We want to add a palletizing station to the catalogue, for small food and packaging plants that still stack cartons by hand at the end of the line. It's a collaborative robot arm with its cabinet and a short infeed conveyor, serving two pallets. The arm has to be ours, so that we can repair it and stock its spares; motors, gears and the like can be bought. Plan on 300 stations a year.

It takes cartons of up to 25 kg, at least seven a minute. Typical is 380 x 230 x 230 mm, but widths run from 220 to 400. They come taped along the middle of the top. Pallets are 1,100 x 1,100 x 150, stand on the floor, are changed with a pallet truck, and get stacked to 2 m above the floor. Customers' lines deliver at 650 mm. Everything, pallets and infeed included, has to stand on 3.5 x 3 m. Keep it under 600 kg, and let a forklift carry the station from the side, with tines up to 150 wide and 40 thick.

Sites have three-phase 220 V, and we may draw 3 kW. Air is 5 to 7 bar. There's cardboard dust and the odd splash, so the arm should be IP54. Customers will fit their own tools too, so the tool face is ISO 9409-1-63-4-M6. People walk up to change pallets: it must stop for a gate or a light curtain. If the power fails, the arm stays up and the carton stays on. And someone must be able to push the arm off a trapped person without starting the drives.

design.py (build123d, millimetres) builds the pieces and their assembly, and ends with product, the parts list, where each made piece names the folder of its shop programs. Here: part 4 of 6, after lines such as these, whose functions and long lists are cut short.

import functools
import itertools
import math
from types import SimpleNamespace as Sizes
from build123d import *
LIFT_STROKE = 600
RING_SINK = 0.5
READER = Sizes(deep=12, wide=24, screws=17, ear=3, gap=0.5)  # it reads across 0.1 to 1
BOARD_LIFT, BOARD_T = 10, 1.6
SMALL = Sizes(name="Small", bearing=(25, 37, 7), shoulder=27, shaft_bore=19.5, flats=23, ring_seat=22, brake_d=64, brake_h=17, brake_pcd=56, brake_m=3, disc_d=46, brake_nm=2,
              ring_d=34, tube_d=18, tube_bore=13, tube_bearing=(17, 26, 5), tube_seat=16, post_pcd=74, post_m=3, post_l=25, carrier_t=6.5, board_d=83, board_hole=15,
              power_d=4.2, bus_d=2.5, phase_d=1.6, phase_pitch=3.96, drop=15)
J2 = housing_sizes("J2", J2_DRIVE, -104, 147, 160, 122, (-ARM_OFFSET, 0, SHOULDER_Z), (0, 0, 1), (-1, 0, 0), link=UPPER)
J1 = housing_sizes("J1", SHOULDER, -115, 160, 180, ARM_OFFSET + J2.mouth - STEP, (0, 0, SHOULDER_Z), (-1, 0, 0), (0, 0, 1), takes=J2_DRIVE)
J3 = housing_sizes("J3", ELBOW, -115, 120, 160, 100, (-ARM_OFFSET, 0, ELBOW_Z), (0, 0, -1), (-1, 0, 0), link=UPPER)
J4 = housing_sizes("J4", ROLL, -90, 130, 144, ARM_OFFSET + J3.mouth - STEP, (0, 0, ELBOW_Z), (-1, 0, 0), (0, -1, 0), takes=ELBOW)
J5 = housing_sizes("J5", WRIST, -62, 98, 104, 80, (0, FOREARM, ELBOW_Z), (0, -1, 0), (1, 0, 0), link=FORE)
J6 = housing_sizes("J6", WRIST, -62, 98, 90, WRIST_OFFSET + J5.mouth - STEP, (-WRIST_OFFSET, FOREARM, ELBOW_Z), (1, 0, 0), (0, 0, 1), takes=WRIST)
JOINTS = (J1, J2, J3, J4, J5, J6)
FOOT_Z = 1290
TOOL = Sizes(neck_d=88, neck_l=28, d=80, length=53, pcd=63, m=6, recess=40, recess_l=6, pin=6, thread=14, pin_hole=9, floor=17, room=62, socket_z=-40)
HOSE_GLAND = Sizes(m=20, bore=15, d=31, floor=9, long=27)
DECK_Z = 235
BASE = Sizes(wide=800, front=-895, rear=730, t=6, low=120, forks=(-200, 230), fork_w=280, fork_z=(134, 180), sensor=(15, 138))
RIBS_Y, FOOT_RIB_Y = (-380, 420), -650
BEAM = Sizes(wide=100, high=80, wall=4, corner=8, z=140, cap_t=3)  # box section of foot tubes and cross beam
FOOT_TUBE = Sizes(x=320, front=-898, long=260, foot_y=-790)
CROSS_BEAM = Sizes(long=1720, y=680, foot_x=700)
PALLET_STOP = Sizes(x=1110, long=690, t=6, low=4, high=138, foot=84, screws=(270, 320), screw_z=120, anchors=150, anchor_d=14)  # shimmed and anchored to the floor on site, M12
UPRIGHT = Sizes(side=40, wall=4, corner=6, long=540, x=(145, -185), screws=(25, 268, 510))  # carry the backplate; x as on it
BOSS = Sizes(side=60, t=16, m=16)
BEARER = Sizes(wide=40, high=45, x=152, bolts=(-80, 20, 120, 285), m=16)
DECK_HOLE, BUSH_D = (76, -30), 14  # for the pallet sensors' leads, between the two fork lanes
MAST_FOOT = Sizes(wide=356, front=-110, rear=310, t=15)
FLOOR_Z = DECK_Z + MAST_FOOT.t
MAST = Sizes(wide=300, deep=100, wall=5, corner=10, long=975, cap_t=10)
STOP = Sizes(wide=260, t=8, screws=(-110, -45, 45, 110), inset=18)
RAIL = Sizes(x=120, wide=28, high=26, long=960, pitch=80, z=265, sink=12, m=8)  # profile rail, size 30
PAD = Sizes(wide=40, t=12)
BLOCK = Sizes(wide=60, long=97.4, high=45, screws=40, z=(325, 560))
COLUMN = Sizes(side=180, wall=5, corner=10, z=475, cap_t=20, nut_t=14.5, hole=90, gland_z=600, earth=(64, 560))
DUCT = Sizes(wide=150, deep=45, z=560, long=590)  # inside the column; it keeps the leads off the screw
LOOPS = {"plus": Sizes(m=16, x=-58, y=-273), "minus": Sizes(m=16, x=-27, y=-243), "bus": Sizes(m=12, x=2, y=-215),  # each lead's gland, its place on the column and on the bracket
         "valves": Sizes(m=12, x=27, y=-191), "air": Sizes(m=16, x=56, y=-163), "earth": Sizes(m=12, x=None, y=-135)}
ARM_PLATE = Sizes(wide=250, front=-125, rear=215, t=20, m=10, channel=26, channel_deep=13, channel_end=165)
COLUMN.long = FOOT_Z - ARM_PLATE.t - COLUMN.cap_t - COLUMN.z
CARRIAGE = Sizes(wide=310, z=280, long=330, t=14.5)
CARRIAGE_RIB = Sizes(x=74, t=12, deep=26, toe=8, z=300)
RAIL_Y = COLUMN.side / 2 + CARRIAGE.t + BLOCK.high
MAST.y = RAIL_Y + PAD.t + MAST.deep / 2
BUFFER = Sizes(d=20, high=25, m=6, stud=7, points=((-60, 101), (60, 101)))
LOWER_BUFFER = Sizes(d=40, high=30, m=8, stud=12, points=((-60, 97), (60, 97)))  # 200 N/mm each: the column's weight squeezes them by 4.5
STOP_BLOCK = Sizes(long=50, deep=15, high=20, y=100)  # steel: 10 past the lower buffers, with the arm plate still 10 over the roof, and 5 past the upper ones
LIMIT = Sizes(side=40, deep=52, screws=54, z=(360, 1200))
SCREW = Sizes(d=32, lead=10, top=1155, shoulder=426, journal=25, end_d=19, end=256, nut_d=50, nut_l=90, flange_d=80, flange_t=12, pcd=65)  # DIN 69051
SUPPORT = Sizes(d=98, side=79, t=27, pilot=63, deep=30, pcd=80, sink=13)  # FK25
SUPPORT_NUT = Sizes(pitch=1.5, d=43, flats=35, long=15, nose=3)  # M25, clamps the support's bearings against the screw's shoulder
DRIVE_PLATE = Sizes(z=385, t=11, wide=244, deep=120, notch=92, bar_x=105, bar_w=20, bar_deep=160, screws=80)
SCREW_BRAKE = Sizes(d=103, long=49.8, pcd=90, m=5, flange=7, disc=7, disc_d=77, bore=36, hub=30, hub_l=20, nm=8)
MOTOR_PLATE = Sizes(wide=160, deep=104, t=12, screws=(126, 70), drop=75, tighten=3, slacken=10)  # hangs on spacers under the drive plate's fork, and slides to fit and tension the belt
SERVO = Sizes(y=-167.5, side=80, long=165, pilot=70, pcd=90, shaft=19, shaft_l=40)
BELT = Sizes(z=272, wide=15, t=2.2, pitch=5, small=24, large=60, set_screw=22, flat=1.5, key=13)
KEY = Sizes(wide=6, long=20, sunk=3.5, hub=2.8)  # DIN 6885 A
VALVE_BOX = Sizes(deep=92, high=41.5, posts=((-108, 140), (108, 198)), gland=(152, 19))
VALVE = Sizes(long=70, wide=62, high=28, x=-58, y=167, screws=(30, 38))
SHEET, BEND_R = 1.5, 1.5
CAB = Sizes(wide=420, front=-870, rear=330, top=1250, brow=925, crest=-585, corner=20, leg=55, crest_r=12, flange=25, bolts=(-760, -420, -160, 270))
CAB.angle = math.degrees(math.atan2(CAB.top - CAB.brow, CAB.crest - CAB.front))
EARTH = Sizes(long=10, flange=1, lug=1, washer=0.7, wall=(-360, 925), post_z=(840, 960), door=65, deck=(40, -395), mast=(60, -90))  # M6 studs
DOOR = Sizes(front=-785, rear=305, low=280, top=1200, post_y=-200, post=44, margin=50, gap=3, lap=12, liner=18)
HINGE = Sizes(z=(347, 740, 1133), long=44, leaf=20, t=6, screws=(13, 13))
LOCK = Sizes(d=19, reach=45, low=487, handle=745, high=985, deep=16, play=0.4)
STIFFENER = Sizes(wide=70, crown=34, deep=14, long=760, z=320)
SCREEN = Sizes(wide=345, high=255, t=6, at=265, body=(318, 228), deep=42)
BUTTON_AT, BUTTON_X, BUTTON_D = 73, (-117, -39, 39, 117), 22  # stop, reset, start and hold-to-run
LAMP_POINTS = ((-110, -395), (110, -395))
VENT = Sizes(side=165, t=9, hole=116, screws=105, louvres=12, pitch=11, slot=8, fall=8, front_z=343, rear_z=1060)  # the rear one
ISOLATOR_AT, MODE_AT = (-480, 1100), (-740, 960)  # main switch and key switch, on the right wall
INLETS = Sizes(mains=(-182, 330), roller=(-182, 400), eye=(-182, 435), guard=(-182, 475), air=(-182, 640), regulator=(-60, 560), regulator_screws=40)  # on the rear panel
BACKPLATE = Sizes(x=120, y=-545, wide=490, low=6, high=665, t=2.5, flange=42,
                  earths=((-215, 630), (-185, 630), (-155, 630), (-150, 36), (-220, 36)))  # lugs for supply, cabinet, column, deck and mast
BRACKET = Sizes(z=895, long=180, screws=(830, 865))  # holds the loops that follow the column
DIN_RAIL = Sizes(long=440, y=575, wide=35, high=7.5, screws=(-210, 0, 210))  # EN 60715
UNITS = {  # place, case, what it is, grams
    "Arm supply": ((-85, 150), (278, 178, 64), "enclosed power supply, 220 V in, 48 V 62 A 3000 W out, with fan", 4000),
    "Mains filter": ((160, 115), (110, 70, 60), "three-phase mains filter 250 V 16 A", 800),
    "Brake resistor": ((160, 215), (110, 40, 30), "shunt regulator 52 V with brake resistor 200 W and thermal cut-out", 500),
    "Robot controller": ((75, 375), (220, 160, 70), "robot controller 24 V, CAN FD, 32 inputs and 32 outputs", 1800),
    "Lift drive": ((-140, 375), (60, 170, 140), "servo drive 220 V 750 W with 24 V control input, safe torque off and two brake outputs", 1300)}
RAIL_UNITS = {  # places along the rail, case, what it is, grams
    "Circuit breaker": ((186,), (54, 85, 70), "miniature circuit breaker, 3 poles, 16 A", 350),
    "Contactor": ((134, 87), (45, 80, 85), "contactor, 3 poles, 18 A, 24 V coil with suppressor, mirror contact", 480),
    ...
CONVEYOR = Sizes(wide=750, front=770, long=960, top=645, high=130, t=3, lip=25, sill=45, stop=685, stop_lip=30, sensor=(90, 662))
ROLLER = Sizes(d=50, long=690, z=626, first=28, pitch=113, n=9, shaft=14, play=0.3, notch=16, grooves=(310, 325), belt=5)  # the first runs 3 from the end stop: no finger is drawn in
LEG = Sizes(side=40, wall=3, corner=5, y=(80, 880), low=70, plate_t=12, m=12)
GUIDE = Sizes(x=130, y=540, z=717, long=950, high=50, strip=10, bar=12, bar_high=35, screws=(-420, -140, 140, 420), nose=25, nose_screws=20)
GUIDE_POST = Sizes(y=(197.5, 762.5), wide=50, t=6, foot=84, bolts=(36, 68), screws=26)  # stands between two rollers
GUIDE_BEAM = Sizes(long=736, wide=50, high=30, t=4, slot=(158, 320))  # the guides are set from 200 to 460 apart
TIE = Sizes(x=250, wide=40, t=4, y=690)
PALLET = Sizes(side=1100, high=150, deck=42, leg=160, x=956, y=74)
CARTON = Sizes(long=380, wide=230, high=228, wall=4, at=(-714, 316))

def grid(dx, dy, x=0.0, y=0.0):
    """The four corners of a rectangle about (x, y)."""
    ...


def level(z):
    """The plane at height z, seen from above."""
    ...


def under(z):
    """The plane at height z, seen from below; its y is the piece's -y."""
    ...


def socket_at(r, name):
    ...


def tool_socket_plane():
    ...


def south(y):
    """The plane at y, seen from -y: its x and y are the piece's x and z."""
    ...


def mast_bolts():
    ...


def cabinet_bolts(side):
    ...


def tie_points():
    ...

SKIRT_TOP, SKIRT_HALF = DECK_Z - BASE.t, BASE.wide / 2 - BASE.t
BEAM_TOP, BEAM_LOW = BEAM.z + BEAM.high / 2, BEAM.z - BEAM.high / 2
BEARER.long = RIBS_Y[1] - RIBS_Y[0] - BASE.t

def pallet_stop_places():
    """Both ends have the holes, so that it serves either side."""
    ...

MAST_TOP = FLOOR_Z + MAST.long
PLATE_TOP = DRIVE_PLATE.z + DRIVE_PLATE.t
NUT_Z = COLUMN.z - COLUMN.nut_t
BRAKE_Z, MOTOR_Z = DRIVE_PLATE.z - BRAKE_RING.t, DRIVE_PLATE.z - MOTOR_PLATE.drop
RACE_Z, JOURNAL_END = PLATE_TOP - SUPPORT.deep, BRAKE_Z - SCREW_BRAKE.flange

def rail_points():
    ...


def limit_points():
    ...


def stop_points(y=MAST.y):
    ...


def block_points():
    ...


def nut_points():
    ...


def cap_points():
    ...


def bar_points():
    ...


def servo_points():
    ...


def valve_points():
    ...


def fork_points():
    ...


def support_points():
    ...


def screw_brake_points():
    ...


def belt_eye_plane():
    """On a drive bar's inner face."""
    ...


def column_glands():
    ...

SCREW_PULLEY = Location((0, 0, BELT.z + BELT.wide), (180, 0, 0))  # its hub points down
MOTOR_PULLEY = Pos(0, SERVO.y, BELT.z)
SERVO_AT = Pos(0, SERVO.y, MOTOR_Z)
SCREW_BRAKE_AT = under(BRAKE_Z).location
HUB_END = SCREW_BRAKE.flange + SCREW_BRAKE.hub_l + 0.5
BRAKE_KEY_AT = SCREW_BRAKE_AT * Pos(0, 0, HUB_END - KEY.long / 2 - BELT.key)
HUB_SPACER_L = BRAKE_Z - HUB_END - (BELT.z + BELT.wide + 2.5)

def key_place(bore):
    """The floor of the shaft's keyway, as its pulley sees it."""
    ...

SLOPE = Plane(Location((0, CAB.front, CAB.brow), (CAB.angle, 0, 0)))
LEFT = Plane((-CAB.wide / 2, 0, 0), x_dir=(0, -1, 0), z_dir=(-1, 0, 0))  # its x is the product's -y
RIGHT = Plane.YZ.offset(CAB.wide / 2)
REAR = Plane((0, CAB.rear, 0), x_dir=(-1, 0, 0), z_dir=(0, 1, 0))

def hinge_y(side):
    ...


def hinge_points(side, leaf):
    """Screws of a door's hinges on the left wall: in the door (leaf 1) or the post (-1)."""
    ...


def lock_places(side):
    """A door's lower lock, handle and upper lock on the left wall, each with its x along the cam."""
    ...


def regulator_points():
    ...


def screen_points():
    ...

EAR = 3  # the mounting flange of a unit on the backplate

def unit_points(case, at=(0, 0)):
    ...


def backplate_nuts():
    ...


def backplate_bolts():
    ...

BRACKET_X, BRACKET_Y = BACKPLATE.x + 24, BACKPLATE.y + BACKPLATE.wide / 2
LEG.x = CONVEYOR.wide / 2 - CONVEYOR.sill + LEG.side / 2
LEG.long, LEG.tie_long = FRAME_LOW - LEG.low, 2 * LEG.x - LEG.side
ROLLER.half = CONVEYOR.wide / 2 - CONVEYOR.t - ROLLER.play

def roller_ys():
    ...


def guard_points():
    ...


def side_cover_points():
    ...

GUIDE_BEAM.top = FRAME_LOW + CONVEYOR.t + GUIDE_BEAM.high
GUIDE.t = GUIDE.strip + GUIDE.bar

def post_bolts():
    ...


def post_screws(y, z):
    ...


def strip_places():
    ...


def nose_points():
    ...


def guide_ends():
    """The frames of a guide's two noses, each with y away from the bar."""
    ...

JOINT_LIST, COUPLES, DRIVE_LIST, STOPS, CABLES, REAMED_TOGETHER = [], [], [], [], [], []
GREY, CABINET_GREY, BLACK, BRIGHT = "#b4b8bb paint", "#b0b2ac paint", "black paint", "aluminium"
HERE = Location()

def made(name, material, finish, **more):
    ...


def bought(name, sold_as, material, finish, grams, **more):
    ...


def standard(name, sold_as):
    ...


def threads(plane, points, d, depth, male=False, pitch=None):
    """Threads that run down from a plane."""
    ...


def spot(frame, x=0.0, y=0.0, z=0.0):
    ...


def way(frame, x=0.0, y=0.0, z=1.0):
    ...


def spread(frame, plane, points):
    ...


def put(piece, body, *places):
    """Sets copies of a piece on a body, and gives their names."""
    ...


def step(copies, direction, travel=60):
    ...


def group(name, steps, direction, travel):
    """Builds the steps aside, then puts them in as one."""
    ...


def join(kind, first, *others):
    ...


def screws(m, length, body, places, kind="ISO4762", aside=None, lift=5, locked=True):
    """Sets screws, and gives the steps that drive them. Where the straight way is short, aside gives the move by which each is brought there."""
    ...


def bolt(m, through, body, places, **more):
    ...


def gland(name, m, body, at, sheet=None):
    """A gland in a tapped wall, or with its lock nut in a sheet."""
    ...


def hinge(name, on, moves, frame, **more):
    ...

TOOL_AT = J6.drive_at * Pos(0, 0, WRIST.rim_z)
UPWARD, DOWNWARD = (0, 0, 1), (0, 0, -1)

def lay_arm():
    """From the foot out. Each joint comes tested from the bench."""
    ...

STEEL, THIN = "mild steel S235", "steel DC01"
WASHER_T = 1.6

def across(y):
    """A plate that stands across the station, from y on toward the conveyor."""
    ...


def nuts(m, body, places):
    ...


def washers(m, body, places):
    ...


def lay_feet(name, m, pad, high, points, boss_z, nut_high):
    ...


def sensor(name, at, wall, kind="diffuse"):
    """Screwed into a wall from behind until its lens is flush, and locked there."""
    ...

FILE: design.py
def lay_base():
    """Welded upside down on its deck."""
    piece = lambda name, *places: put(made(name, STEEL, BLACK), "frame", *places)
    deck = piece("Deck", Pos(0, 0, SKIRT_TOP))
    bearers = piece("Mast bearer", *[Pos(side * BEARER.x, RIBS_Y[0] + BASE.t, SKIRT_TOP) for side in (-1, 1)])
    ribs, fronts = piece("Base rib", *map(across, RIBS_Y)), piece("Front skirt", across(BASE.front), across(FOOT_RIB_Y))
    rear, sides = piece("Rear skirt", across(CROSS_BEAM.y + 30)), piece("Side skirt", *[Plane.YZ.offset(x).location for x in (-BASE.wide / 2, SKIRT_HALF)])
    tube_at = [south(FOOT_TUBE.front + FOOT_TUBE.long).location * Pos(side * FOOT_TUBE.x, BEAM.z) for side in (-1, 1)]
    beam_at = Plane.YZ.offset(-CROSS_BEAM.long / 2).location * Pos(CROSS_BEAM.y, BEAM.z)
    tubes, beam = piece("Foot tube", *tube_at), piece("Cross beam", beam_at)
    caps = piece("Tube cap", *[at * Pos(0, 0, FOOT_TUBE.long) for at in tube_at], beam_at * Pos(0, 0, -BEAM.cap_t), beam_at * Pos(0, 0, CROSS_BEAM.long))
    feet = [(side * x, y) for x, y in ((FOOT_TUBE.x, FOOT_TUBE.foot_y), (CROSS_BEAM.foot_x, CROSS_BEAM.y)) for side in (-1, 1)]
    bosses = piece("Foot boss", *spread(HERE, level(BEAM_LOW - BOSS.t), feet))
    uprights = piece("Backplate upright", *[Pos(BACKPLATE.x + BACKPLATE.t + UPRIGHT.side / 2, BACKPLATE.y - x, DECK_Z) for x in UPRIGHT.x])
    join("weld", deck, bearers, ribs, fronts, rear, sides, uprights)  # MIG
    for one in sides:
        join("weld", [one], ribs, fronts, beam)
    for one in ribs:
        join("weld", [one], bearers)
    for tube, cap, boss in zip(tubes, caps, bosses):
        join("weld", [tube], fronts, [cap, boss])
    join("weld", beam, rear, caps[2:], bosses[2:])
    eyes = [Plane((side * BASE.wide / 2, *BASE.sensor), x_dir=(0, 1, 0), z_dir=(side, 0, 0)).location for side in (-1, 1)]
    bush = put(bought("Cable bush", f"push-in cable bush for a {BUSH_D} mm hole, soft", "rubber EPDM", "black rubber", 1), "frame", Pos(*DECK_HOLE, DECK_Z))
    join("press", deck, bush)
    return [step(deck, UPWARD), *[step(copies, DOWNWARD, 130) for copies in (bearers, ribs, fronts, rear, sides, tubes, beam, bosses)],
            step(caps[:2], (0, -1, 0), 10), step(caps[2:3], (-1, 0, 0), 10), step(caps[3:], (1, 0, 0), 10), step(uprights, UPWARD, 10),
            *earth_stud(deck, "frame", Pos(*EARTH.deck, DECK_Z)), step(bush, UPWARD, 12),
            *lay_feet("Levelling foot", BOSS.m, 110, 130, feet, BEAM_LOW - BOSS.t, 14.8), *[s for at in eyes for s in sensor("Pallet sensor", at, BASE.t)]]


def lay_pallet_stops():
    """They go on at the site, once the base is level."""
    places = [Pos(side * PALLET_STOP.x, CROSS_BEAM.y - BEAM.wide / 2) for side in (-1, 1)]
    seats = [at * p * Pos(0, 0, -RING_SINK) for at in places for p in pallet_stop_places() if p.position.X * at.position.X < 0]
    return [step(put(made("Pallet stop", STEEL, BLACK), "frame", *places), (0, -1, 0), 100), *screws(8, 16, "frame", seats, "ISO10642")]


def lay_lift():
    piece = lambda name, body, *places: put(made(name, STEEL, BLACK), body, *places)
    toward_us, face = (0, -1, 0), south(RAIL_Y).location
    foot, mast = piece("Mast foot", "frame", Pos(0, 0, DECK_Z)), piece("Mast", "frame", Pos(0, MAST.y, FLOOR_Z))
    cap, bars = piece("Mast cap", "frame", Pos(0, MAST.y, MAST_TOP)), piece("Drive bar", "frame", *[Pos(side * DRIVE_PLATE.bar_x, 0, DRIVE_PLATE.z) for side in (-1, 1)])
    rails_at = [face * Pos(side * RAIL.x, RAIL.z) for side in (-1, 1)]
    pads = piece("Rail pad", "frame", *[at * Pos(0, 0, -PAD.t) for at in rails_at])
    join("weld", mast, foot, cap, pads)  # MIG
    stop_z = MAST_TOP + MAST.cap_t
    blocks_at = [Location((0, STOP_BLOCK.y, z), (0, 0, 90)) for z in (FLOOR_Z, stop_z - STOP_BLOCK.high)]
    low_block, high_block = (piece("Stop block", "frame", at) for at in blocks_at)
    join("weld", foot, bars, low_block)
    weldment = [step(foot, UPWARD), step(mast, UPWARD, 20), step(bars, UPWARD, 20), step(low_block, UPWARD, 20), step(cap, UPWARD, 20), step(pads, toward_us, 20),
                *earth_stud(foot, "frame", Pos(*EARTH.mast, FLOOR_Z))]
    steps = [*group("mast", weldment, UPWARD, 20), *bolt(BEARER.m, MAST_FOOT.t + BASE.t, "frame", spread(HERE, level(FLOOR_Z), mast_bolts())),
             *sensor("Belt sensor", Pos(-DRIVE_PLATE.bar_x, 0, DRIVE_PLATE.z) * belt_eye_plane().location, DRIVE_PLATE.bar_w, "background suppressed beyond 80 mm")]

    guide = f"profile rail and carriage 30, standard, {RAIL.long} long, 38.7 kN"
    rails = put(bought("Profile rail", guide, "bearing steel", "ground steel", 4290), "frame", *rails_at)
    block = bought("Rail carriage block", guide, "bearing steel", "ground steel", 880, threads=threads(level(BLOCK.high), grid(BLOCK.screws, BLOCK.screws), 8, 12))
    blocks = put(block, "column", *[face * Pos(side * RAIL.x, z) for side in (-1, 1) for z in BLOCK.z])
    buffer = lambda name, b: bought(name, f"rubber buffer {b.d} x {b.high}, stud M{b.m} x {b.stud}", "rubber NR", "black rubber", round(b.d**2 * b.high / 550), threads=threads(level(0), [(0, 0)], b.m, b.stud, True))
    lower = put(buffer("Lower buffer", LOWER_BUFFER), "frame", *spread(HERE, level(FLOOR_Z), LOWER_BUFFER.points))
    upper, mast_face = put(buffer("Buffer", BUFFER), "frame", *[Location((*p, stop_z), (180, 0, 0)) for p in BUFFER.points]), south(MAST.y - MAST.deep / 2)
    limits = put(bought("Limit switch", "inductive limit switch 40 x 40, 24 V, fail-safe, two channels", "PBT", "yellow plastic", 130), "frame", *spread(HERE, mast_face, [(0, z) for z in LIMIT.z]))
    steps += [step(rails, toward_us, 20), *screws(RAIL.m, 25, "frame", [p for at in rails_at for p in spread(at, level(RAIL.high - RAIL.sink), rail_points())],
                                                     aside=lambda place: (place.position.X, 0, 0), lift=RAIL.sink + 5),
              step(lower, UPWARD, 20), step(limits, toward_us, 10),
              *screws(5, 10, "frame", spread(Pos(0, 0, FLOOR_Z), mast_face.offset(5), limit_points()))]

    tube, top = piece("Column", "column", Pos(0, 0, COLUMN.z)), piece("Column cap", "column", Pos(0, 0, COLUMN.z + COLUMN.long))
    bottom, carriage = piece("Nut plate", "column", Pos(0, 0, NUT_Z)), piece("Lift carriage", "column", south(COLUMN.side / 2 + CARRIAGE.t).location)
    duct = put(made("Lead duct", THIN, BLACK), "column", Pos(0, 0, DUCT.z))
    ribs = piece("Carriage rib", "column", *[Plane((side * CARRIAGE_RIB.x - CARRIAGE_RIB.t / 2, COLUMN.side / 2, NUT_Z), x_dir=(0, -1, 0), z_dir=(1, 0, 0)).location for side in (-1, 1)])
    join("weld", tube, duct, top, bottom, carriage)  # MIG
    join("weld", carriage, ribs)
    join("weld", bottom, ribs)
    lead_screw, support = f"ball screw and nut {SCREW.d} x {SCREW.lead}, thread {SCREW.top - SCREW.shoulder} long, 47.1 kN", "ball screw support bearing unit FK25, angular contact pair with collars"
    servo = "AC servo motor 750 W, 2.39 N m, 3000 rpm, with 3.2 N m brake and absolute sine-cosine safety encoder"
    n = SUPPORT_NUT
    screw = put(bought("Ball screw", lead_screw, "bearing steel", "bright steel", 4760,
                       threads=threads(under(JOURNAL_END), [(0, 0)], SCREW.journal, RACE_Z - JOURNAL_END + 3 * n.pitch, True, n.pitch)), "lift screw", HERE)
    lock_nut = put(bought("Support lock nut", f"bearing lock nut M{SCREW.journal} x {n.pitch}, {n.flats} across flats, {n.long} long, with set screw", "steel C45", "blackened steel", 72,
                          threads=threads(under(0), [(0, 0)], SCREW.journal, n.long, pitch=n.pitch)), "lift screw", under(RACE_Z).location)
    nut = put(bought("Ball nut", lead_screw, "bearing steel", "grey steel", 935), "column", Pos(0, 0, NUT_Z))
    plate = put(made("Drive plate", STEEL, "zinc steel"), "frame", Pos(0, 0, DRIVE_PLATE.z))
    ring = put(made("Brake ring", STEEL, "zinc steel"), "frame", Pos(0, 0, BRAKE_Z))
    holding = f"spring-applied brake {SCREW_BRAKE.nm} N m, 24 V, bore {SCREW.end_d}, {SCREW_BRAKE.d} x {SCREW_BRAKE.long}, flange"
    coil = put(bought("Screw brake body", holding, STEEL, "zinc steel", 1790), "frame", SCREW_BRAKE_AT)
    disc = put(bought("Screw brake disc", holding, "steel hub with linings", "black linings", 144), "lift screw", SCREW_BRAKE_AT)
    collar = put(bought("Hub spacer", f"steel spacer collar {SCREW.end_d} x {SCREW.journal} x {HUB_SPACER_L:g}", "steel C45", "blackened steel", 53), "lift screw", SCREW_BRAKE_AT * Pos(0, 0, HUB_END))
    housing = put(bought("Support bearing housing", support, "steel C45", "blackened steel", 1350), "frame", Pos(0, 0, PLATE_TOP))
    race = put(bought("Support bearing inner ring", support, "bearing steel", "bright steel", 250), "lift screw", Pos(0, 0, RACE_Z))
    case = put(bought("Lift motor", servo, "aluminium", BLACK, 3250), "frame", SERVO_AT)
    shaft = put(bought("Lift motor shaft", servo, "steel C45", "bright steel", 350), "lift rotor", SERVO_AT)
    large, small, keys, locking = [], [], [], []
    for copy, name, teeth, bore, body, at in ((large, "Screw pulley", BELT.large, SCREW.end_d, "lift screw", SCREW_PULLEY), (small, "Motor pulley", BELT.small, SERVO.shaft, "lift rotor", MOTOR_PULLEY)):
        hub, key = Plane.YZ.offset(bore / 2 + 7), bought("Parallel key", f"parallel key DIN 6885 A {KEY.wide} x {KEY.wide} x {KEY.long}", "steel C45", "bright steel", 5)
        copy += put(bought(name, f"timing pulley HTD 5M, {teeth} teeth, bore {bore}, with keyway and set screw", "aluminium", BRIGHT, round(teeth**2 / 9),
                           threads=threads(hub, [(0, BELT.set_screw)], 6, 7)), body, at)
        keys += put(key, body, at * key_place(bore))
        locking += screws(6, 8, body, spread(at, Plane.YZ.offset(bore / 2 - BELT.flat + 8), [(0, BELT.set_screw)]), "ISO4026")
    belt = put(bought("Lift belt", f"timing belt HTD 5M, {BELT.wide} wide, 550 long", "rubber CR", "black rubber", 35, flexible=True), "frame", Pos(0, 0, BELT.z))
    join("press", screw, race)
    brake_key = put(key, "lift screw", BRAKE_KEY_AT * key_place(SCREW.end_d))
    drive = [step(ring, UPWARD), step(plate, UPWARD, 10), step(housing + race, UPWARD, 40), *screws(8, 40, "frame", spread(HERE, level(PLATE_TOP + SUPPORT.t - SUPPORT.sink), support_points()))]
    hangers = put(bought("Motor spacer", f"steel spacer M8 x {MOTOR_PLATE.drop}", "zinc steel", "zinc steel", 85), "frame", *spread(HERE, level(MOTOR_Z), fork_points()))
    motor = [step(piece("Motor plate", "frame", Pos(0, 0, MOTOR_Z - MOTOR_PLATE.t)), UPWARD), step(case + shaft, UPWARD, 70),
             *bolt(6, 10, "frame", spread(HERE, level(MOTOR_Z + 10), servo_points())), step(hangers, UPWARD, 10)]
    slots, face = spread(HERE, level(PLATE_TOP), fork_points()), south(-COLUMN.side / 2).location
    column = [step(tube, UPWARD), step(duct, UPWARD, COLUMN.long), step(top, UPWARD, 20), step(bottom, DOWNWARD, 20), step(carriage, (0, 1, 0), 20), step(ribs, toward_us, 120),
              *earth_stud(tube, "column", face * Pos(*COLUMN.earth)),
              step(blocks, (0, 1, 0), 20), *screws(8, 25, "column", spread(HERE, south(COLUMN.side / 2), block_points())),
              *[s for x, m in column_glands() for s in gland(f"Gland M{m}", m, "column", face * Pos(x, COLUMN.gland_z))],
              step(screw + nut, DOWNWARD, 720), *screws(8, 25, "column", spread(HERE, under(NUT_Z - SCREW.flange_t), nut_points())),
              *group("lift drive", drive, DOWNWARD, 185), step(lock_nut, DOWNWARD, 120), step(brake_key, (-1, 0, 0), 10), step(coil + disc, DOWNWARD, 110),
              *screws(SCREW_BRAKE.m, 60, "frame", spread(SCREW_BRAKE_AT, level(SCREW_BRAKE.long), screw_brake_points())), step(collar, DOWNWARD, 75),
              *group("lift motor", motor, toward_us, 120), step(washers(8, "frame", slots), UPWARD, 10),
              *screws(8, 100, "frame", [at * Pos(0, 0, WASHER_T) for at in slots]), step(keys, (-1, 0, 0), 10), step(large + small, DOWNWARD, 40), *locking,
              {"put": belt, "in_place": "wound"}]  # it is endless, and laid over the pulleys with the motor slid back
    stop = piece("Stop plate", "frame", Pos(0, 0, stop_z))
    join("weld", stop, high_block)
    steps += [*group("column", column, UPWARD, 1000), *bolt(8, DRIVE_PLATE.t, "frame", spread(HERE, level(PLATE_TOP), bar_points())),
              *group("stop", [step(stop, UPWARD), step(high_block, DOWNWARD, 10), step(upper, DOWNWARD, 12)], UPWARD, 40), *screws(8, 16, "frame", spread(HERE, level(stop_z + STOP.t), stop_points()), "ISO7380")]

    JOINT_LIST.append({"name": "lift", "type": "slide", "on": "frame", "moves": "column", "at": [0, 0, COLUMN.z], "axis": list(UPWARD), "range": [0, LIFT_STROKE]})
    STOPS.extend({"joint": "lift", "at": at, "between": carriage + buffers[:1]} for at, buffers in ((0, lower), (LIFT_STROKE, upper)))
    hinge("lift screw", "frame", "lift screw", Pos(0, 0, PLATE_TOP))
    hinge("lift rotor", "frame", "lift rotor", SERVO_AT)
    COUPLES.append({"follows": "lift screw", "drive": "lift", "ratio": -360 / SCREW.lead, "between": screw + nut, "unit": True})
    COUPLES.append({"follows": "lift rotor", "drive": "lift screw", "between": small + large, "belt": belt[0]})
    DRIVE_LIST.append({"joint": "lift", "by": case + shaft, "rated": 3000, "peak": 6000, "speed": 100, "brake": True})
    return steps


def lay_arm_plate():
    at = Pos(0, 0, FOOT_Z)
    plate = put(made("Arm plate", STEEL, BLACK), "column", at)
    sold_as = "valve terminal 24 V 2 x 3 W, G1/8, 7 bar: a bistable 3/2 valve for vacuum, a spring-closed 2/2 valve for blow-off, one sensor input"
    valves = put(bought("Valve terminal", sold_as, "aluminium", BRIGHT, 290), "column", at * Pos(VALVE.x, VALVE.y))
    posts = put(bought("Cover spacer", "aluminium spacer M5 x 40", "aluminium", BRIGHT, 6), "column", *spread(at, level(0), VALVE_BOX.posts))
    cover = [step(put(made("Valve cover", THIN, BLACK), "column", at), UPWARD),
             *gland("Hose gland", HOSE_GLAND.m, "column", at * Plane.YZ.offset(ARM_PLATE.wide / 2).location * Pos(*VALVE_BOX.gland), SHEET)]
    return [step(plate, UPWARD, 20), *bolt(ARM_PLATE.m, ARM_PLATE.t - ARM_PLATE.m - 1, "column", spread(at, level(-ARM_PLATE.m - 1), cap_points())),
            step(valves, UPWARD, 10), *bolt(4, VALVE.high, "column", spread(at, level(VALVE.high), valve_points())), step(posts, UPWARD, 10),
            *group("valve cover", cover, UPWARD, 50), *screws(5, 60, "column", spread(at, level(VALVE_BOX.high), VALVE_BOX.posts))]


PANEL = Plane((BACKPLATE.x, BACKPLATE.y, DECK_Z), x_dir=(0, -1, 0), z_dir=(-1, 0, 0)).location


def earth_lug(body, at):
    """A ring terminal under its toothed washer; gives their steps, and the place above them."""
    lug = put(bought("Earth lug", "ring terminal M6, 6 mm2, protective earth", "copper", "tin", 0.7), body, at)
    toothed = put(bought("Toothed lock washer M6", "serrated lock washer M6, DIN 6798 A", "spring steel", "zinc steel", 0.4), body, at * Pos(0, 0, EARTH.lug))
    return [step(lug, way(at), 12), step(toothed, way(at), 12)], at * Pos(0, 0, EARTH.lug + EARTH.washer)


def earth_stud(sheet, body, at, from_below=False):
    """Shot on before coating, and masked."""
    stud = put(bought("Earth stud", f"weld stud M6 x {EARTH.long}, ISO 13918 PT, steel 4.8, copper plated", STEEL, "copper", 2,
                      threads=threads(level(EARTH.long), [(0, 0)], 6, EARTH.long - 2, True)), body, at)
    join("weld", stud, sheet)
    steps, top = earth_lug(body, at * Pos(0, 0, EARTH.flange))
    nut = nuts(6, body, [top])
    return [step(stud, way(at), 12), *steps, {"put": nut, "path": [[40 * v for v in way(at)], [0, 0, -1000]]} if from_below else step(nut, way(at), 15)]


def strap_ends(side):
    """A door's earth stud and its fellow on the post, both looking into the cabinet."""
    z = EARTH.post_z[side > 0]
    return [Plane.YZ.offset(k * SHEET - CAB.wide / 2).location * Pos(y, z) for k, y in ((1, DOOR.post_y + side * EARTH.door), (2, DOOR.post_y))]


def lay_electrics():
    out, behind = way(PANEL), under(-BACKPLATE.t)
    plate, nut = put(made("Backplate", "galvanised steel DX51D", "zinc steel"), "frame", PANEL), standard("Clinch nut M4", "CLINCH M4")
    flat = put(nut, "frame", *[PANEL * Pos(*p) * behind.location for p in backplate_nuts()])
    edge = put(nut, "frame", *spread(HERE, south(BRACKET_Y - BACKPLATE.t), [(BRACKET_X, z) for z in BRACKET.screws]))
    join("press", plate, flat, edge)
    steps = [step(plate, UPWARD), step(flat, way(PANEL, z=-1), 8), step(edge, (0, -1, 0), 8)]
    for name, (at, case, sold_as, grams) in UNITS.items():
        steps += [step(put(bought(name, sold_as, "aluminium", "dark grey paint" if "drive" in name or "controller" in name else BRIGHT, grams), "frame", PANEL * Pos(*at)), out, 10),
                  *screws(4, 8, "frame", spread(PANEL, level(EAR), unit_points(case, at)))]
    rail = put(bought("Mounting rail", f"top-hat rail 35 x 7.5, EN 60715, {DIN_RAIL.long} long", "zinc steel", "zinc steel", 145), "frame", PANEL * Pos(0, DIN_RAIL.y))
    steps += [step(rail, out, 10), *screws(4, 6, "frame", spread(PANEL, level(1), [(x, DIN_RAIL.y) for x in DIN_RAIL.screws]), "ISO7380")]
    for name, (places, case, sold_as, grams) in RAIL_UNITS.items():
        units = put(bought(name, sold_as, "PA6 V0", "yellow plastic" if "Safety" in name else "light grey plastic", grams), "frame", *[PANEL * Pos(x, DIN_RAIL.y) for x in places])
        join("snap", rail, units)
        steps.append(step(units, out, 15))
    for p in BACKPLATE.earths:
        lugs, top = earth_lug("frame", PANEL * Pos(*p))
        steps += [*lugs, *screws(6, 12, "frame", [top], locked=False), step(nuts(6, "frame", [PANEL * Pos(*p) * behind.location]), way(PANEL, z=-1), 15)]
    steps += [step(put(made("Loop bracket", "galvanised steel DX51D", "zinc steel"), "frame", HERE), (0, 1, 0), 10),
              *screws(4, 8, "frame", [Location((BRACKET_X, BRACKET_Y + BACKPLATE.t, z), (-90, 0, 0)) for z in BRACKET.screws])]
    for loop in LOOPS.values():
        steps += gland(f"Gland M{loop.m}", loop.m, "frame", Pos(BRACKET_X, loop.y, BRACKET.z), BACKPLATE.t)
    return [*group("electrics", steps, out, 50), *screws(6, 10, "frame", spread(PANEL, level(0), backplate_bolts()))]


def lay_door(side, name):
    body, inward, outward = name.lower(), (1, 0, 0), (-1, 0, 0)
    door = put(made(name, THIN, CABINET_GREY), body, HERE)
    middle = (hinge_y(side) + (DOOR.rear if side > 0 else DOOR.front)) / 2
    hat = put(made("Door stiffener", THIN, CABINET_GREY), body, Location((SHEET - CAB.wide / 2, middle, STIFFENER.z), (0, 0, -90)))
    join("weld", door, hat)  # spot welds
    steps, inside, from_below = [step(door, outward), step(hat, inward, 10), *earth_stud(door, body, strap_ends(side)[0], True)], [], lambda place: (0, 0, -1000)
    barrel_thread = threads(level(0), [(0, 0)], LOCK.d, LOCK.deep, True, 1)
    for k, (label, at) in enumerate(zip(("lower lock", "handle", "upper lock"), lock_places(side))):
        lock, kind = f"{body} {label}", "Door handle" if k == 1 else "Cam lock"
        sold_as = f"quarter-turn {kind.lower()} {LOCK.d} x {LOCK.deep}, cam {LOCK.reach}"
        barrel = put(bought(f"{kind} barrel", sold_as, "zinc die casting", BLACK if k == 1 else "chrome", 90 if k == 1 else 20, threads=barrel_thread), body, at)
        plug = put(bought(f"{kind} plug", sold_as, "zinc die casting", "dark chrome", 20, threads=threads(under(-LOCK.deep - 3), [(0, 0)], 5, 10)), lock, at)
        nut = put(bought("Lock nut", f"panel nut M{LOCK.d} x 1", "zinc steel", "zinc steel", 4, threads=threads(level(4), [(0, 0)], LOCK.d, 4, pitch=1)), body, at * Pos(0, 0, -SHEET - 4))
        cam = put(bought("Lock cam", f"cranked cam {LOCK.reach} for quarter-turn locks", "zinc steel", "zinc steel", 22), lock, at)
        steps += [step(barrel + plug, outward, 25), step(nut, inward, 20)]
        inside += [{"put": cam, "path": [[60, 0, 0], list(from_below(at))]}, *screws(5, 8, lock, [at * under(-LOCK.deep - 3.1).location], "ISO7380", from_below, 40)]
        hinge(lock, body, lock, at, range=[0, 90], holds_by=barrel + plug)  # by the friction of the O-ring inside the lock
    sold_as, leaves_at = f"cabinet hinge {2 * HINGE.leaf} x {HINGE.long}, 180 degrees, tapped from behind", [LEFT.location * Location((-hinge_y(side), z, 0), (0, 0, 90 + 90 * side)) for z in HINGE.z]
    moving, fixed = [put(bought(f"Hinge {part} leaf", sold_as, "zinc die casting", BLACK, 35, threads=threads(under(0), [(leaf * HINGE.screws[0], k * HINGE.screws[1]) for k in (-1, 1)], 5, HINGE.t)), on, *leaves_at)
                     for part, leaf, on in (("door", 1, body), ("post", -1, "frame"))]
    behind = lambda leaf, t: [p * Rot(180, 0, 0) for p in spread(HERE, LEFT.offset(-t), hinge_points(side, leaf))]
    steps += [step(moving + fixed, outward, 10), *screws(5, 6, body, behind(1, SHEET), "ISO7380")]
    hinge(body, "frame", body, Location((-CAB.wide / 2 - HINGE.t, hinge_y(side), HINGE.z[1]), (90 - 90 * side, 0, 0)), range=[0, 180], holds_by="hand",
          after={"cartons": 450, **{f"{body} {label}": 90 for label in ("lower lock", "handle", "upper lock")}})
    return steps, screws(5, 8, "frame", behind(-1, 2 * SHEET), "ISO7380", from_below, 40) + inside


def lay_control(name, sold_as, finish, at, block, legend=None):
    """A 22 mm device: the head from outside, its contact block screwed on from inside."""
    steps, proud = [], 0
    if legend:
        steps, proud = [step(put(bought(legend, "yellow legend plate for 22 mm devices", "PC", "yellow plastic", 5), "frame", at), way(at), 10)], 1
    head = put(bought(name, sold_as, "PC", finish, 30, threads=threads(level(0), [(0, 0)], BUTTON_D, 24, True, 1)), "frame", at * Pos(0, 0, proud))
    rear = put(bought(*block, "PA6 V0", "dark grey plastic", 40, threads=threads(under(0), [(0, 0)], BUTTON_D, 24, pitch=1)), "frame", at * under(-SHEET).location)
    return [*steps, step(head, way(at), 30), step(rear, way(at, z=-1), 26)]

def lay_cabinet():
    piece = lambda name: put(made(name, THIN, CABINET_GREY), "frame", HERE)
    left, liner, right, front, rear, roof = map(piece, ("Left wall", "Door frame", "Right wall", "Front wall", "Rear wall", "Roof"))
    join("weld", left, liner)  # spot welds
    for wall in (left, right):
        join("weld", wall, front, rear, roof)  # TIG, ground flush
    join("weld", roof, front, rear)
    clinched = [put(standard("Clinch nut M6", "CLINCH M6"), "frame", *spread(HERE, level(DECK_Z + SHEET), cabinet_bolts(side))) for side in (-1, 1)]
    join("press", left, clinched[0])
    join("press", right, clinched[1])
    steps = [step(left, UPWARD), step(clinched[0], UPWARD, 8), step(liner, (1, 0, 0), 10), step(front, (0, -1, 0), 10), step(rear, (0, 1, 0), 10),
             step(right, (1, 0, 0), 10), step(clinched[1], UPWARD, 8), step(roof, UPWARD, 10)]

    for side in (-1, 1):
        steps += earth_stud(liner, "frame", strap_ends(side)[1], True)
    steps += earth_stud(right, "frame", RIGHT.location * Pos(*EARTH.wall) * under(-SHEET).location, True)
    slope = SLOPE.location
    screen = bought("Touchscreen", "15 inch panel touchscreen, 24 V 25 W", "aluminium", "black glass", 3200, threads=threads(under(0), [(x, y - SCREEN.at) for x, y in screen_points()], 4, SCREEN.t - 1))
    steps += [step(put(screen, "frame", slope * Pos(0, SCREEN.at)), way(slope), 50), *screws(4, 6, "frame", [slope * Location((*p, -SHEET), (180, 0, 0)) for p in screen_points()], "ISO7380")]
    steps += lay_control("Emergency stop button", "emergency stop button 22 mm, head 40, twist release", "red plastic", slope * Pos(BUTTON_X[0], BUTTON_AT),
                         ("Stop contact block", "contact block, 2 NC, positive opening, 24 V"), "Stop legend plate")
    single, double = ("Contact block", "contact block, 1 NO, 24 V"), ("Hold-to-run contact block", "contact block, 2 NO, 24 V")
    for x, block in zip(BUTTON_X[1:], (single, single, double)):
        steps += lay_control("Push button", "metal push button 22 mm, 24 V", "stainless steel", slope * Pos(x, BUTTON_AT), block)
    steps += lay_control("Mode switch", "key switch 22 mm, three positions", "black plastic", RIGHT.location * Pos(*MODE_AT), ("Mode contact block", "contact block, 3 NO, 24 V"))
    for p in LAMP_POINTS:
        lamp, at = "signal lamp, dome 50, three colours, 24 V 1 W", Pos(*p, CAB.top)
        fitting = lay_control("Lamp base", lamp, "black plastic", at, ("Lamp socket", "socket block for 22 mm signal lamps, 24 V"))
        fitting[0]["put"] += put(bought("Lamp dome", lamp, "PC", "white plastic", 10), "frame", at * Pos(0, 0, 16))
        steps += fitting
    steps += lay_control("Isolator knob", "main switch handle 22 mm, lockable", "red plastic", RIGHT.location * Pos(*ISOLATOR_AT), ("Isolator", "main isolator switch, 3 poles, 25 A"), "Isolator legend plate")

    grille = bought("Vent grille", f"filter grille {VENT.side} x {VENT.side} with mat", "ABS", "#c8cac8 plastic", 150)
    for at in (south(CAB.front).location * Pos(0, VENT.front_z), REAR.location * Pos(0, VENT.rear_z)):
        inside, corners = at * under(-SHEET).location, grid(VENT.screws, VENT.screws)
        steps.append(step(put(grille, "frame", at), way(at), 10))
        through = screws(4, 16, "frame", spread(at, level(VENT.t - 3), corners), "ISO7380", locked=False)  # thread lock would crack the grille
        if at.position.Y < 0:
            fan = bought("Fan", "fan 120 x 25, 24 V 3 W", "PBT", "black plastic", 160, threads=threads(under(0), corners, 4, 25))
            steps += [step(put(fan, "frame", inside), way(inside), 10), *through]
        else:
            steps += [*through, step(put(standard("Lock nut M4", "ISO10511 M4"), "frame", *spread(inside, level(0), corners)), way(inside), 12)]
    back = REAR.location
    steps += gland("Mains cable gland", 20, "frame", back * Pos(*INLETS.mains), SHEET)
    for at, m in ((INLETS.air, 16), (INLETS.roller, 12), (INLETS.eye, 12)):
        steps += gland(f"Gland M{m}", m, "frame", back * Pos(*at), SHEET)
    guard = bought("Guard socket", "circular connector M12, 8 poles, panel socket, thread M16 x 1.5", "brass", "nickel", 25, threads=threads(level(0), [(0, 0)], 16, 8, True, 1.5))
    steps += [step(put(guard, "frame", back * Pos(*INLETS.guard)), way(back), 12), step(put("Gland nut M16", "frame", back * Pos(*INLETS.guard, -SHEET - 5)), way(back, z=-1), 10)]
    regulator = put(bought("Filter regulator", "filter regulator G1/4 with gauge, 0.5 to 0.7 MPa", "aluminium", "dark grey paint", 420), "frame", back * Pos(*INLETS.regulator))
    steps += [step(regulator, way(back), 10), *screws(5, 12, "frame", spread(back, level(3), regulator_points())),
              step(nuts(5, "frame", [back * Location((*p, -SHEET), (180, 0, 0)) for p in regulator_points()]), way(back, z=-1), 12)]

    for side, name in ((-1, "Front door"), (1, "Rear door")):
        door, hanging = lay_door(side, name)
        steps += [*group(name, door, (-1, 0, 0), 30), *hanging]
    beneath = [Location((*p, SKIRT_TOP), (180, 0, 0)) for p in cabinet_bolts(-1) + cabinet_bolts(1)]
    return [*group("cabinet", steps, UPWARD, 1050), step(washers(6, "frame", beneath), DOWNWARD, 130), *screws(6, 16, "frame", [p * Pos(0, 0, WASHER_T) for p in beneath])]


def lay_guide(side):
    """A green strip on its bar, on two posts that slide in the beams' slots until their nuts are tight."""
    at = Location((side * GUIDE.x, CONVEYOR.front + GUIDE.y, GUIDE.z), (0, 90 - 90 * side, 0))
    posts_at = [Location((side * (GUIDE.x + GUIDE.t), CONVEYOR.front + y, 0), (0, 0, 90 - 90 * side)) for y in GUIDE_POST.y]
    on_posts = lambda plane, points: [p for post in posts_at for p in spread(post, plane, points)]
    rail = [step(put(made("Guide bar", "aluminium 6063-T6", BRIGHT), "frame", at), UPWARD), step(put(made("Guide strip", "HDPE", "#1fb487 plastic"), "frame", at), (-side, 0, 0), 10),
            *screws(5, 16, "frame", [at * p * Pos(0, 0, -RING_SINK) for p in strip_places()], "ISO10642")]
    for end in (at * end for end in guide_ends()):
        rail += [step(put(made("Guide nose", "PA12", "black plastic"), "frame", end), way(end, y=1, z=0), 10),
                 *screws(4, 25, "frame", spread(end, Plane(Location((0, GUIDE.nose - 6, 0), (-90, 0, 0))), nose_points()))]
    seats = on_posts(under(GUIDE_BEAM.top - GUIDE_BEAM.t), post_bolts())
    return [step(put(made("Guide post", STEEL, "zinc steel"), "frame", *posts_at), UPWARD, 130),
            *screws(8, 25, "frame", on_posts(level(GUIDE_BEAM.top + GUIDE_POST.t), post_bolts()), locked=False), step(washers(8, "frame", seats), DOWNWARD, 30),
            step(put(standard("Lock nut M8", "ISO7040 M8"), "frame", *[p * Pos(0, 0, WASHER_T) for p in seats]), DOWNWARD, 30),
            *group(f"guide {side:+}", rail, UPWARD, 50), *screws(8, 16, "frame", on_posts(Plane.YZ.offset(GUIDE_POST.t), post_screws(0, GUIDE.z)), "ISO7380")]


def lay_conveyor():
    c, at = CONVEYOR, Pos(0, CONVEYOR.front, 0)
    piece = lambda name, finish, *places: put(made(name, STEEL, finish), "frame", *places)
    sides = [at * Location((side * c.wide / 2, c.long / 2, 0), (0, 0, 90 - 90 * side)) for side in (-1, 1)]
    frames, stop = piece("Conveyor frame", CABINET_GREY, *sides), piece("End stop", "#6c7074 paint", at)
    feet = [(side * LEG.x, c.front + y) for y in LEG.y for side in (-1, 1)]
    legs, plates = piece("Conveyor leg", CABINET_GREY, *spread(HERE, level(LEG.low), feet)), piece("Leg plate", CABINET_GREY, *spread(HERE, level(LEG.low - LEG.plate_t), feet))
    ties = piece("Leg tie", CABINET_GREY, *[Plane((-LEG.tie_long / 2, c.front + y, DECK_Z - LEG.side / 2), x_dir=(0, -1, 0), z_dir=(1, 0, 0)).location for y in LEG.y])
    for k, leg in enumerate(legs):
        join("weld", [leg], [plates[k], ties[k // 2], frames[k % 2]])  # MIG
    beams = piece("Guide beam", CABINET_GREY, *[at * Pos(0, y) for y in GUIDE_POST.y])
    straps = piece("Docking strap", CABINET_GREY, *[Pos(side * TIE.x, 0, DECK_Z) for side in (-1, 1)])
    join("weld", ties, straps)
    for one in stop + beams:
        join("weld", [one], frames)
    steps = [step(ties, UPWARD), step(legs, UPWARD, 200), step(straps, UPWARD, 10), step(plates, DOWNWARD, 10), step(frames, UPWARD, 10), step(beams, (0, -1, 0), c.long), step(stop, (0, -1, 0), 10),
             *lay_feet("Conveyor foot", LEG.m, 60, 100, feet, LEG.low - LEG.plate_t, 10.8)]

    shaft_threads = [t for end in (level(ROLLER.half), under(-ROLLER.half)) for t in threads(end, [(0, 0)], 8, 16)]
    axles, shells = [at * Location((0, y, ROLLER.z), (0, 90, 0)) for y in roller_ys()], []
    for k, axle in enumerate(axles):
        kind, sold_as = ("Roller", f"grooved conveyor roller {ROLLER.d} x {ROLLER.long} with ball bearings") if k else ("Motor roller", f"motor roller {ROLLER.d} x {ROLLER.long}, 24 V 50 W gear motor with Hall encoder, 3 N m")
        shaft = put(bought(f"{kind} shaft", sold_as, "zinc steel", "zinc steel", 700, threads=shaft_threads), "frame", axle)
        shells += put(bought(f"{kind} shell", sold_as, "zinc steel", "zinc steel", 1200 if k else 2200), f"roller {k + 1}", axle)
        hinge(f"roller {k + 1}", "frame", f"roller {k + 1}", axle)
        steps.append(step(shaft + shells[-1:], (0, 1, 0), c.long))
        if k:
            belt = put(bought("Roller belt", f"polyurethane round belt {ROLLER.belt} mm", "TPU", "orange rubber", 8, flexible=True), "frame", axle * Pos(0, 0, ROLLER.grooves[k % 2] - ROLLER.belt / 2))
            COUPLES.append({"follows": f"roller {k + 1}", "drive": f"roller {k}", "between": shells[:-3:-1], "belt": belt[0]})
            steps.append({"put": belt, "in_place": "wound"})  # endless, and stretched over both rollers before their screws go in
        else:
            DRIVE_LIST.append({"joint": "roller 1", "by": shaft + shells, "rated": 3, "peak": 6, "speed": 700, "brake": False})
    steps += screws(8, 16, "frame", [axle * end.location for end in (level(c.wide / 2), under(-c.wide / 2)) for axle in axles], "ISO7380")
    middle = at * Pos(0, c.long / 2)
    for name, points in (("Belt guard", guard_points()), ("Side cover", side_cover_points())):
        steps += [step(put(made(name, THIN, CABINET_GREY), "frame", middle), UPWARD, 20), *screws(5, 6, "frame", spread(middle, level(c.top + SHEET), points), "ISO7380")]

    steps += [*lay_guide(-1), *lay_guide(1), *sensor("Carton sensor", Location((c.sensor[0], c.front, c.sensor[1]), (-90, 0, 0)), c.t)]
    docked = spread(HERE, level(DECK_Z + TIE.t), tie_points())
    return [*group("conveyor", steps, (0, 1, 0), 100), step(washers(6, "frame", docked), UPWARD, 10), *screws(6, 12, "frame", [p * Pos(0, 0, WASHER_T) for p in docked])]


def lay_work():
    """Both pallets, and two layers of cartons on the left one, each laid as a pinwheel."""
    pallet = bought("Pallet", f"plastic pallet {PALLET.side} x {PALLET.side} x {PALLET.high}", "HDPE", "#3558b5 plastic", 9000, prop=True)
    pallets = put(pallet, "frame", Pos(-PALLET.x, PALLET.y))  # it only stands on the floor, and leaves with its cartons
    pallets += put(pallet, "empty pallet", Pos(PALLET.x, PALLET.y))
    for body, at, side in (("cartons", [*CARTON.at, PALLET.high], -1), ("empty pallet", [PALLET.x, PALLET.y, 0], 1)):
        JOINT_LIST.append({"name": body, "type": "slide", "on": "frame", "moves": body, "at": at, "axis": [side, 0, 0], "range": [0, 450], "loose": True})
    carton = bought("Carton", f"corrugated carton {CARTON.long} x {CARTON.wide} x {CARTON.high}", "card", "#a07c4e card", 500, prop=True)
    layers = [put(carton, "cartons", *[Location((*CARTON.at, PALLET.high + k * CARTON.high), (0, 0, 90 * turn)) * Pos(hand * CARTON.wide / 2, -CARTON.long / 2) for turn in range(4)]) for k, hand in enumerate((-1, 1))]
    for k, lower in enumerate(layers[0]):
        join("rests", [lower], [layers[1][k], layers[1][k - 1]])
    return [step(pallets, (0, -1, 0), 1100), *[step(layer, UPWARD, 250) for layer in layers]]


# Each weldment gets all its studs, and is coated, before anything is screwed to it; cables go in with the pieces that they pass
ORDER = [*lay_base(), *lay_lift(), *lay_electrics(), *lay_cabinet(), *lay_arm_plate(), *lay_arm(), *lay_conveyor(), *lay_pallet_stops(), *lay_work()]




def run(body, frame, *corners):
    return [(body, Vector(spot(frame, *p))) for p in corners]


def fixed(*corners):
    return run("frame", HERE, *corners)


def waypoint(body, here, heading):
    return [body, [round(v, 2) for v in here], [round(v, 4) for v in Vector(heading).normalized()]]


def bends(d, corners):
    """Waypoints along straight runs, each corner rounded to three and a half diameters where its legs leave room."""
    legs = [b - a for (_, a), (_, b) in zip(corners, corners[1:])]
    needs = [0, *[3.5 * d * math.tan(math.radians(u.get_angle(v)) / 2) for u, v in zip(legs, legs[1:])], 0]
    room = [min(1, leg.length / (a + b + 1e-6)) for leg, a, b in zip(legs, needs, needs[1:])]
    points = [(*corners[0], legs[0])]
    for k, (body, here) in enumerate(corners[1:-1], 1):
        cut = needs[k] * min(room[k - 1], room[k])
        points += [(body, here - legs[k - 1].normalized() * cut, legs[k - 1]), (body, here + legs[k].normalized() * cut, legs[k])]
    points.append((*corners[-1], legs[-1]))
    return [waypoint(*p) for p, after in zip(points, [*points[1:], None]) if not after or (after[1] - p[1]).length > 0.5]


def cable(d, finish, *stretches):
    """Between two stretches the cable hangs free."""
    CABLES.append({"d": d, "finish": finish, "through": [point for corners in stretches for point in bends(d, corners)]})


def plugged(h, socket, d, over, frame=None, pin=(0, 0)):
    """Up from a pin of a socket on a drive board, and across to above the point over. The power plugs are angled, 24 high: their leads leave sideways."""
    (x, y), top = (a + b for a, b in zip(socket_at(h.drive.rear, socket), pin)), h.drive.board_z + BOARD_T
    arch = top + 7 + 3.5 * d
    return run(h.case, h.drive_at, (x, y, top + 1), (x, y, arch)) + run(h.case, frame or h.drive_at, (*over, arch))


def notch_r(h):
    return h.drive.rear.board_d / 2 - 2


def by_tube(h, kind, d, shift, pin=0.0, socket="tube"):
    frame = shift * h.drive_at
    return plugged(h, f"{socket} {kind}", d, (0, 0), frame, (0, pin)) + run(h.case, frame, (0, 0, h.drive.board_z - 4)) + run(h.out, frame, (0, 0, h.drive.rim_z + 8))


def by_branch(h, kind, d, shift, pin=0.0):
    s, frame = h.drive, shift * h.drive_at
    return (plugged(h, f"branch {kind}", d, (notch_r(h), 0), frame, (pin, 0))
            + run(h.case, frame, (notch_r(h), 0, s.plate_z + 2 + s.rear.drop), (h.branch_l + (20 if h.link else -12), 0, -h.seat)))


def leads(r, d):
    """What runs side by side from board to board, each as (kind, diameter, offset, pin, finish). 6 mm2 are two single cores, 1.5 mm2 one twisted pair."""
    if r is SMALL:
        return [("power", d, r.bus_d / 2 + 0.2, 0, "orange plastic"), ("bus", r.bus_d, -d / 2 - 0.2, 0, "violet plastic")]
    cores = [("power", d, side * ((d + r.bus_d) / 2 + 0.2), side * r.power_pitch / 2, f"{colour} plastic") for side, colour in ((1, "orange"), (-1, "black"))]
    return [*cores, ("bus", r.bus_d, 0, 0, "violet plastic")]


def wire_joint(h):
    """Motor, brake and both encoders, each through a notch of the board to its socket."""
    s, r, edge = h.drive, h.drive.rear, notch_r(h)
    inside, root, back = functools.partial(run, h.case, h.drive_at), s.motor_d / 2 - s.motor_rim - r.phase_d, r.ring_d / 2 + READER.gap + READER.deep
    for k, colour in zip((-1, 0, 1), ("red", "yellow", "blue")):
        y = 1.1 * k * r.phase_d
        cable(r.phase_d, f"{colour} plastic", plugged(h, "motor", r.phase_d, (-edge, y), pin=(0, k * r.phase_pitch)) + inside((-edge, y, s.brake_z + 10), (-root, y, s.plate_z + 1), (-root, y, s.stack_end + s.coil)))
    for socket, x, side, start, z in (("brake", -3, 1, r.brake_d / 2, s.brake_z + r.brake_h - 5), ("motor encoder", 3, 1, back, s.carrier_z - 4.5), ("output encoder", 3, -1, back, s.carrier_top + 3)):
        cable(2, "grey plastic", plugged(h, socket, 2, (x, side * edge)) + inside((x, side * edge, z), (x, side * start, z)))


def wire_arm():
    for h in JOINTS:
        wire_joint(h)
    for h, way_on, other in ((J1, by_tube, J2), (J2, by_branch, J3), (J4, by_tube, J3), (J5, by_tube, J4), (J6, by_tube, J5)):
        r = h.drive.rear
        for kind, d, offset, pin, finish in leads(r, r.power_d):
            shift = Pos(Vector(way(h.at, y=1, z=0)) * offset)
            fused = ["wrist"] if (h, kind) == (J4, "power") else []  # the thin pair starts behind the fuse on J3's board
            cable(d, finish, by_branch(h, kind, d, shift, pin) + way_on(other, kind, d, shift, pin, *fused)[::-1])
    z = tool_socket_plane().origin.Z
    cable(SMALL.bus_d, "violet plastic", by_tube(J6, "bus", SMALL.bus_d, HERE) + run("tool", TOOL_AT, (0, 0, z), (TOOL.d / 2 - 8, 0, z)))


CHANNELS, TRUNK, OVER = (178, 268, 487, 662), 234, 715  # wiring ways on the backplate: across, up both edges, and above it
LANES = itertools.count()
GREEN_YELLOW = "#9acd32 plastic"


def lane():
    """The next free place in the wiring ways: its height over the backplate, and its shift sideways."""
    k = next(LANES)
    return 14 + 7 * (k % 5), 5 * (k // 5 % 3 - 1)


def terminal(lie, name, along=0, side=1, copy=0):
    """From a terminal on the upper (1) or lower (-1) edge of a unit to the nearest wiring way."""
    at, case = (UNITS.get(name) or RAIL_UNITS[name])[:2]
    x, y = at if name in UNITS else (at[copy], DIN_RAIL.y)
    channel = min((c for c in CHANNELS if side * (c - y) > case[1] / 2), key=lambda c: abs(c - y))
    return [(x + along, y + side * case[1] / 2, min(lie[0], case[2] - 12)), (x + along, channel + lie[1], lie[0])]


def patch(d, colour, start, end, edge=1):
    """A wire from unit to unit; between two wiring ways it goes by one edge of the backplate."""
    lie = lane()
    a, b = terminal(lie, *start), terminal(lie, *end)
    between = [(edge * TRUNK + lie[1], p[1][1], lie[0]) for p in (a, b)] if a[1][1] != b[1][1] else []
    cable(d, f"{colour} plastic", run("frame", PANEL, *a, *between, *b[::-1]))


def onto(end, edge, height):
    """From an edge of the backplate, at the given height, to a unit's terminal."""
    lie = lane()
    face, turn = terminal(lie, *end)
    x = edge * TRUNK + lie[1]
    return run("frame", PANEL, (x, height, lie[0]), (x, turn[1], lie[0]), turn, face)


IN_HOSE = ((6, "red plastic", -3.2, 0), (6, "red plastic", 3.2, 0), (4, "#2a2a8a plastic", 0, 5.2))  # the ejector's air, the blow-off air and the vacuum switch's lead
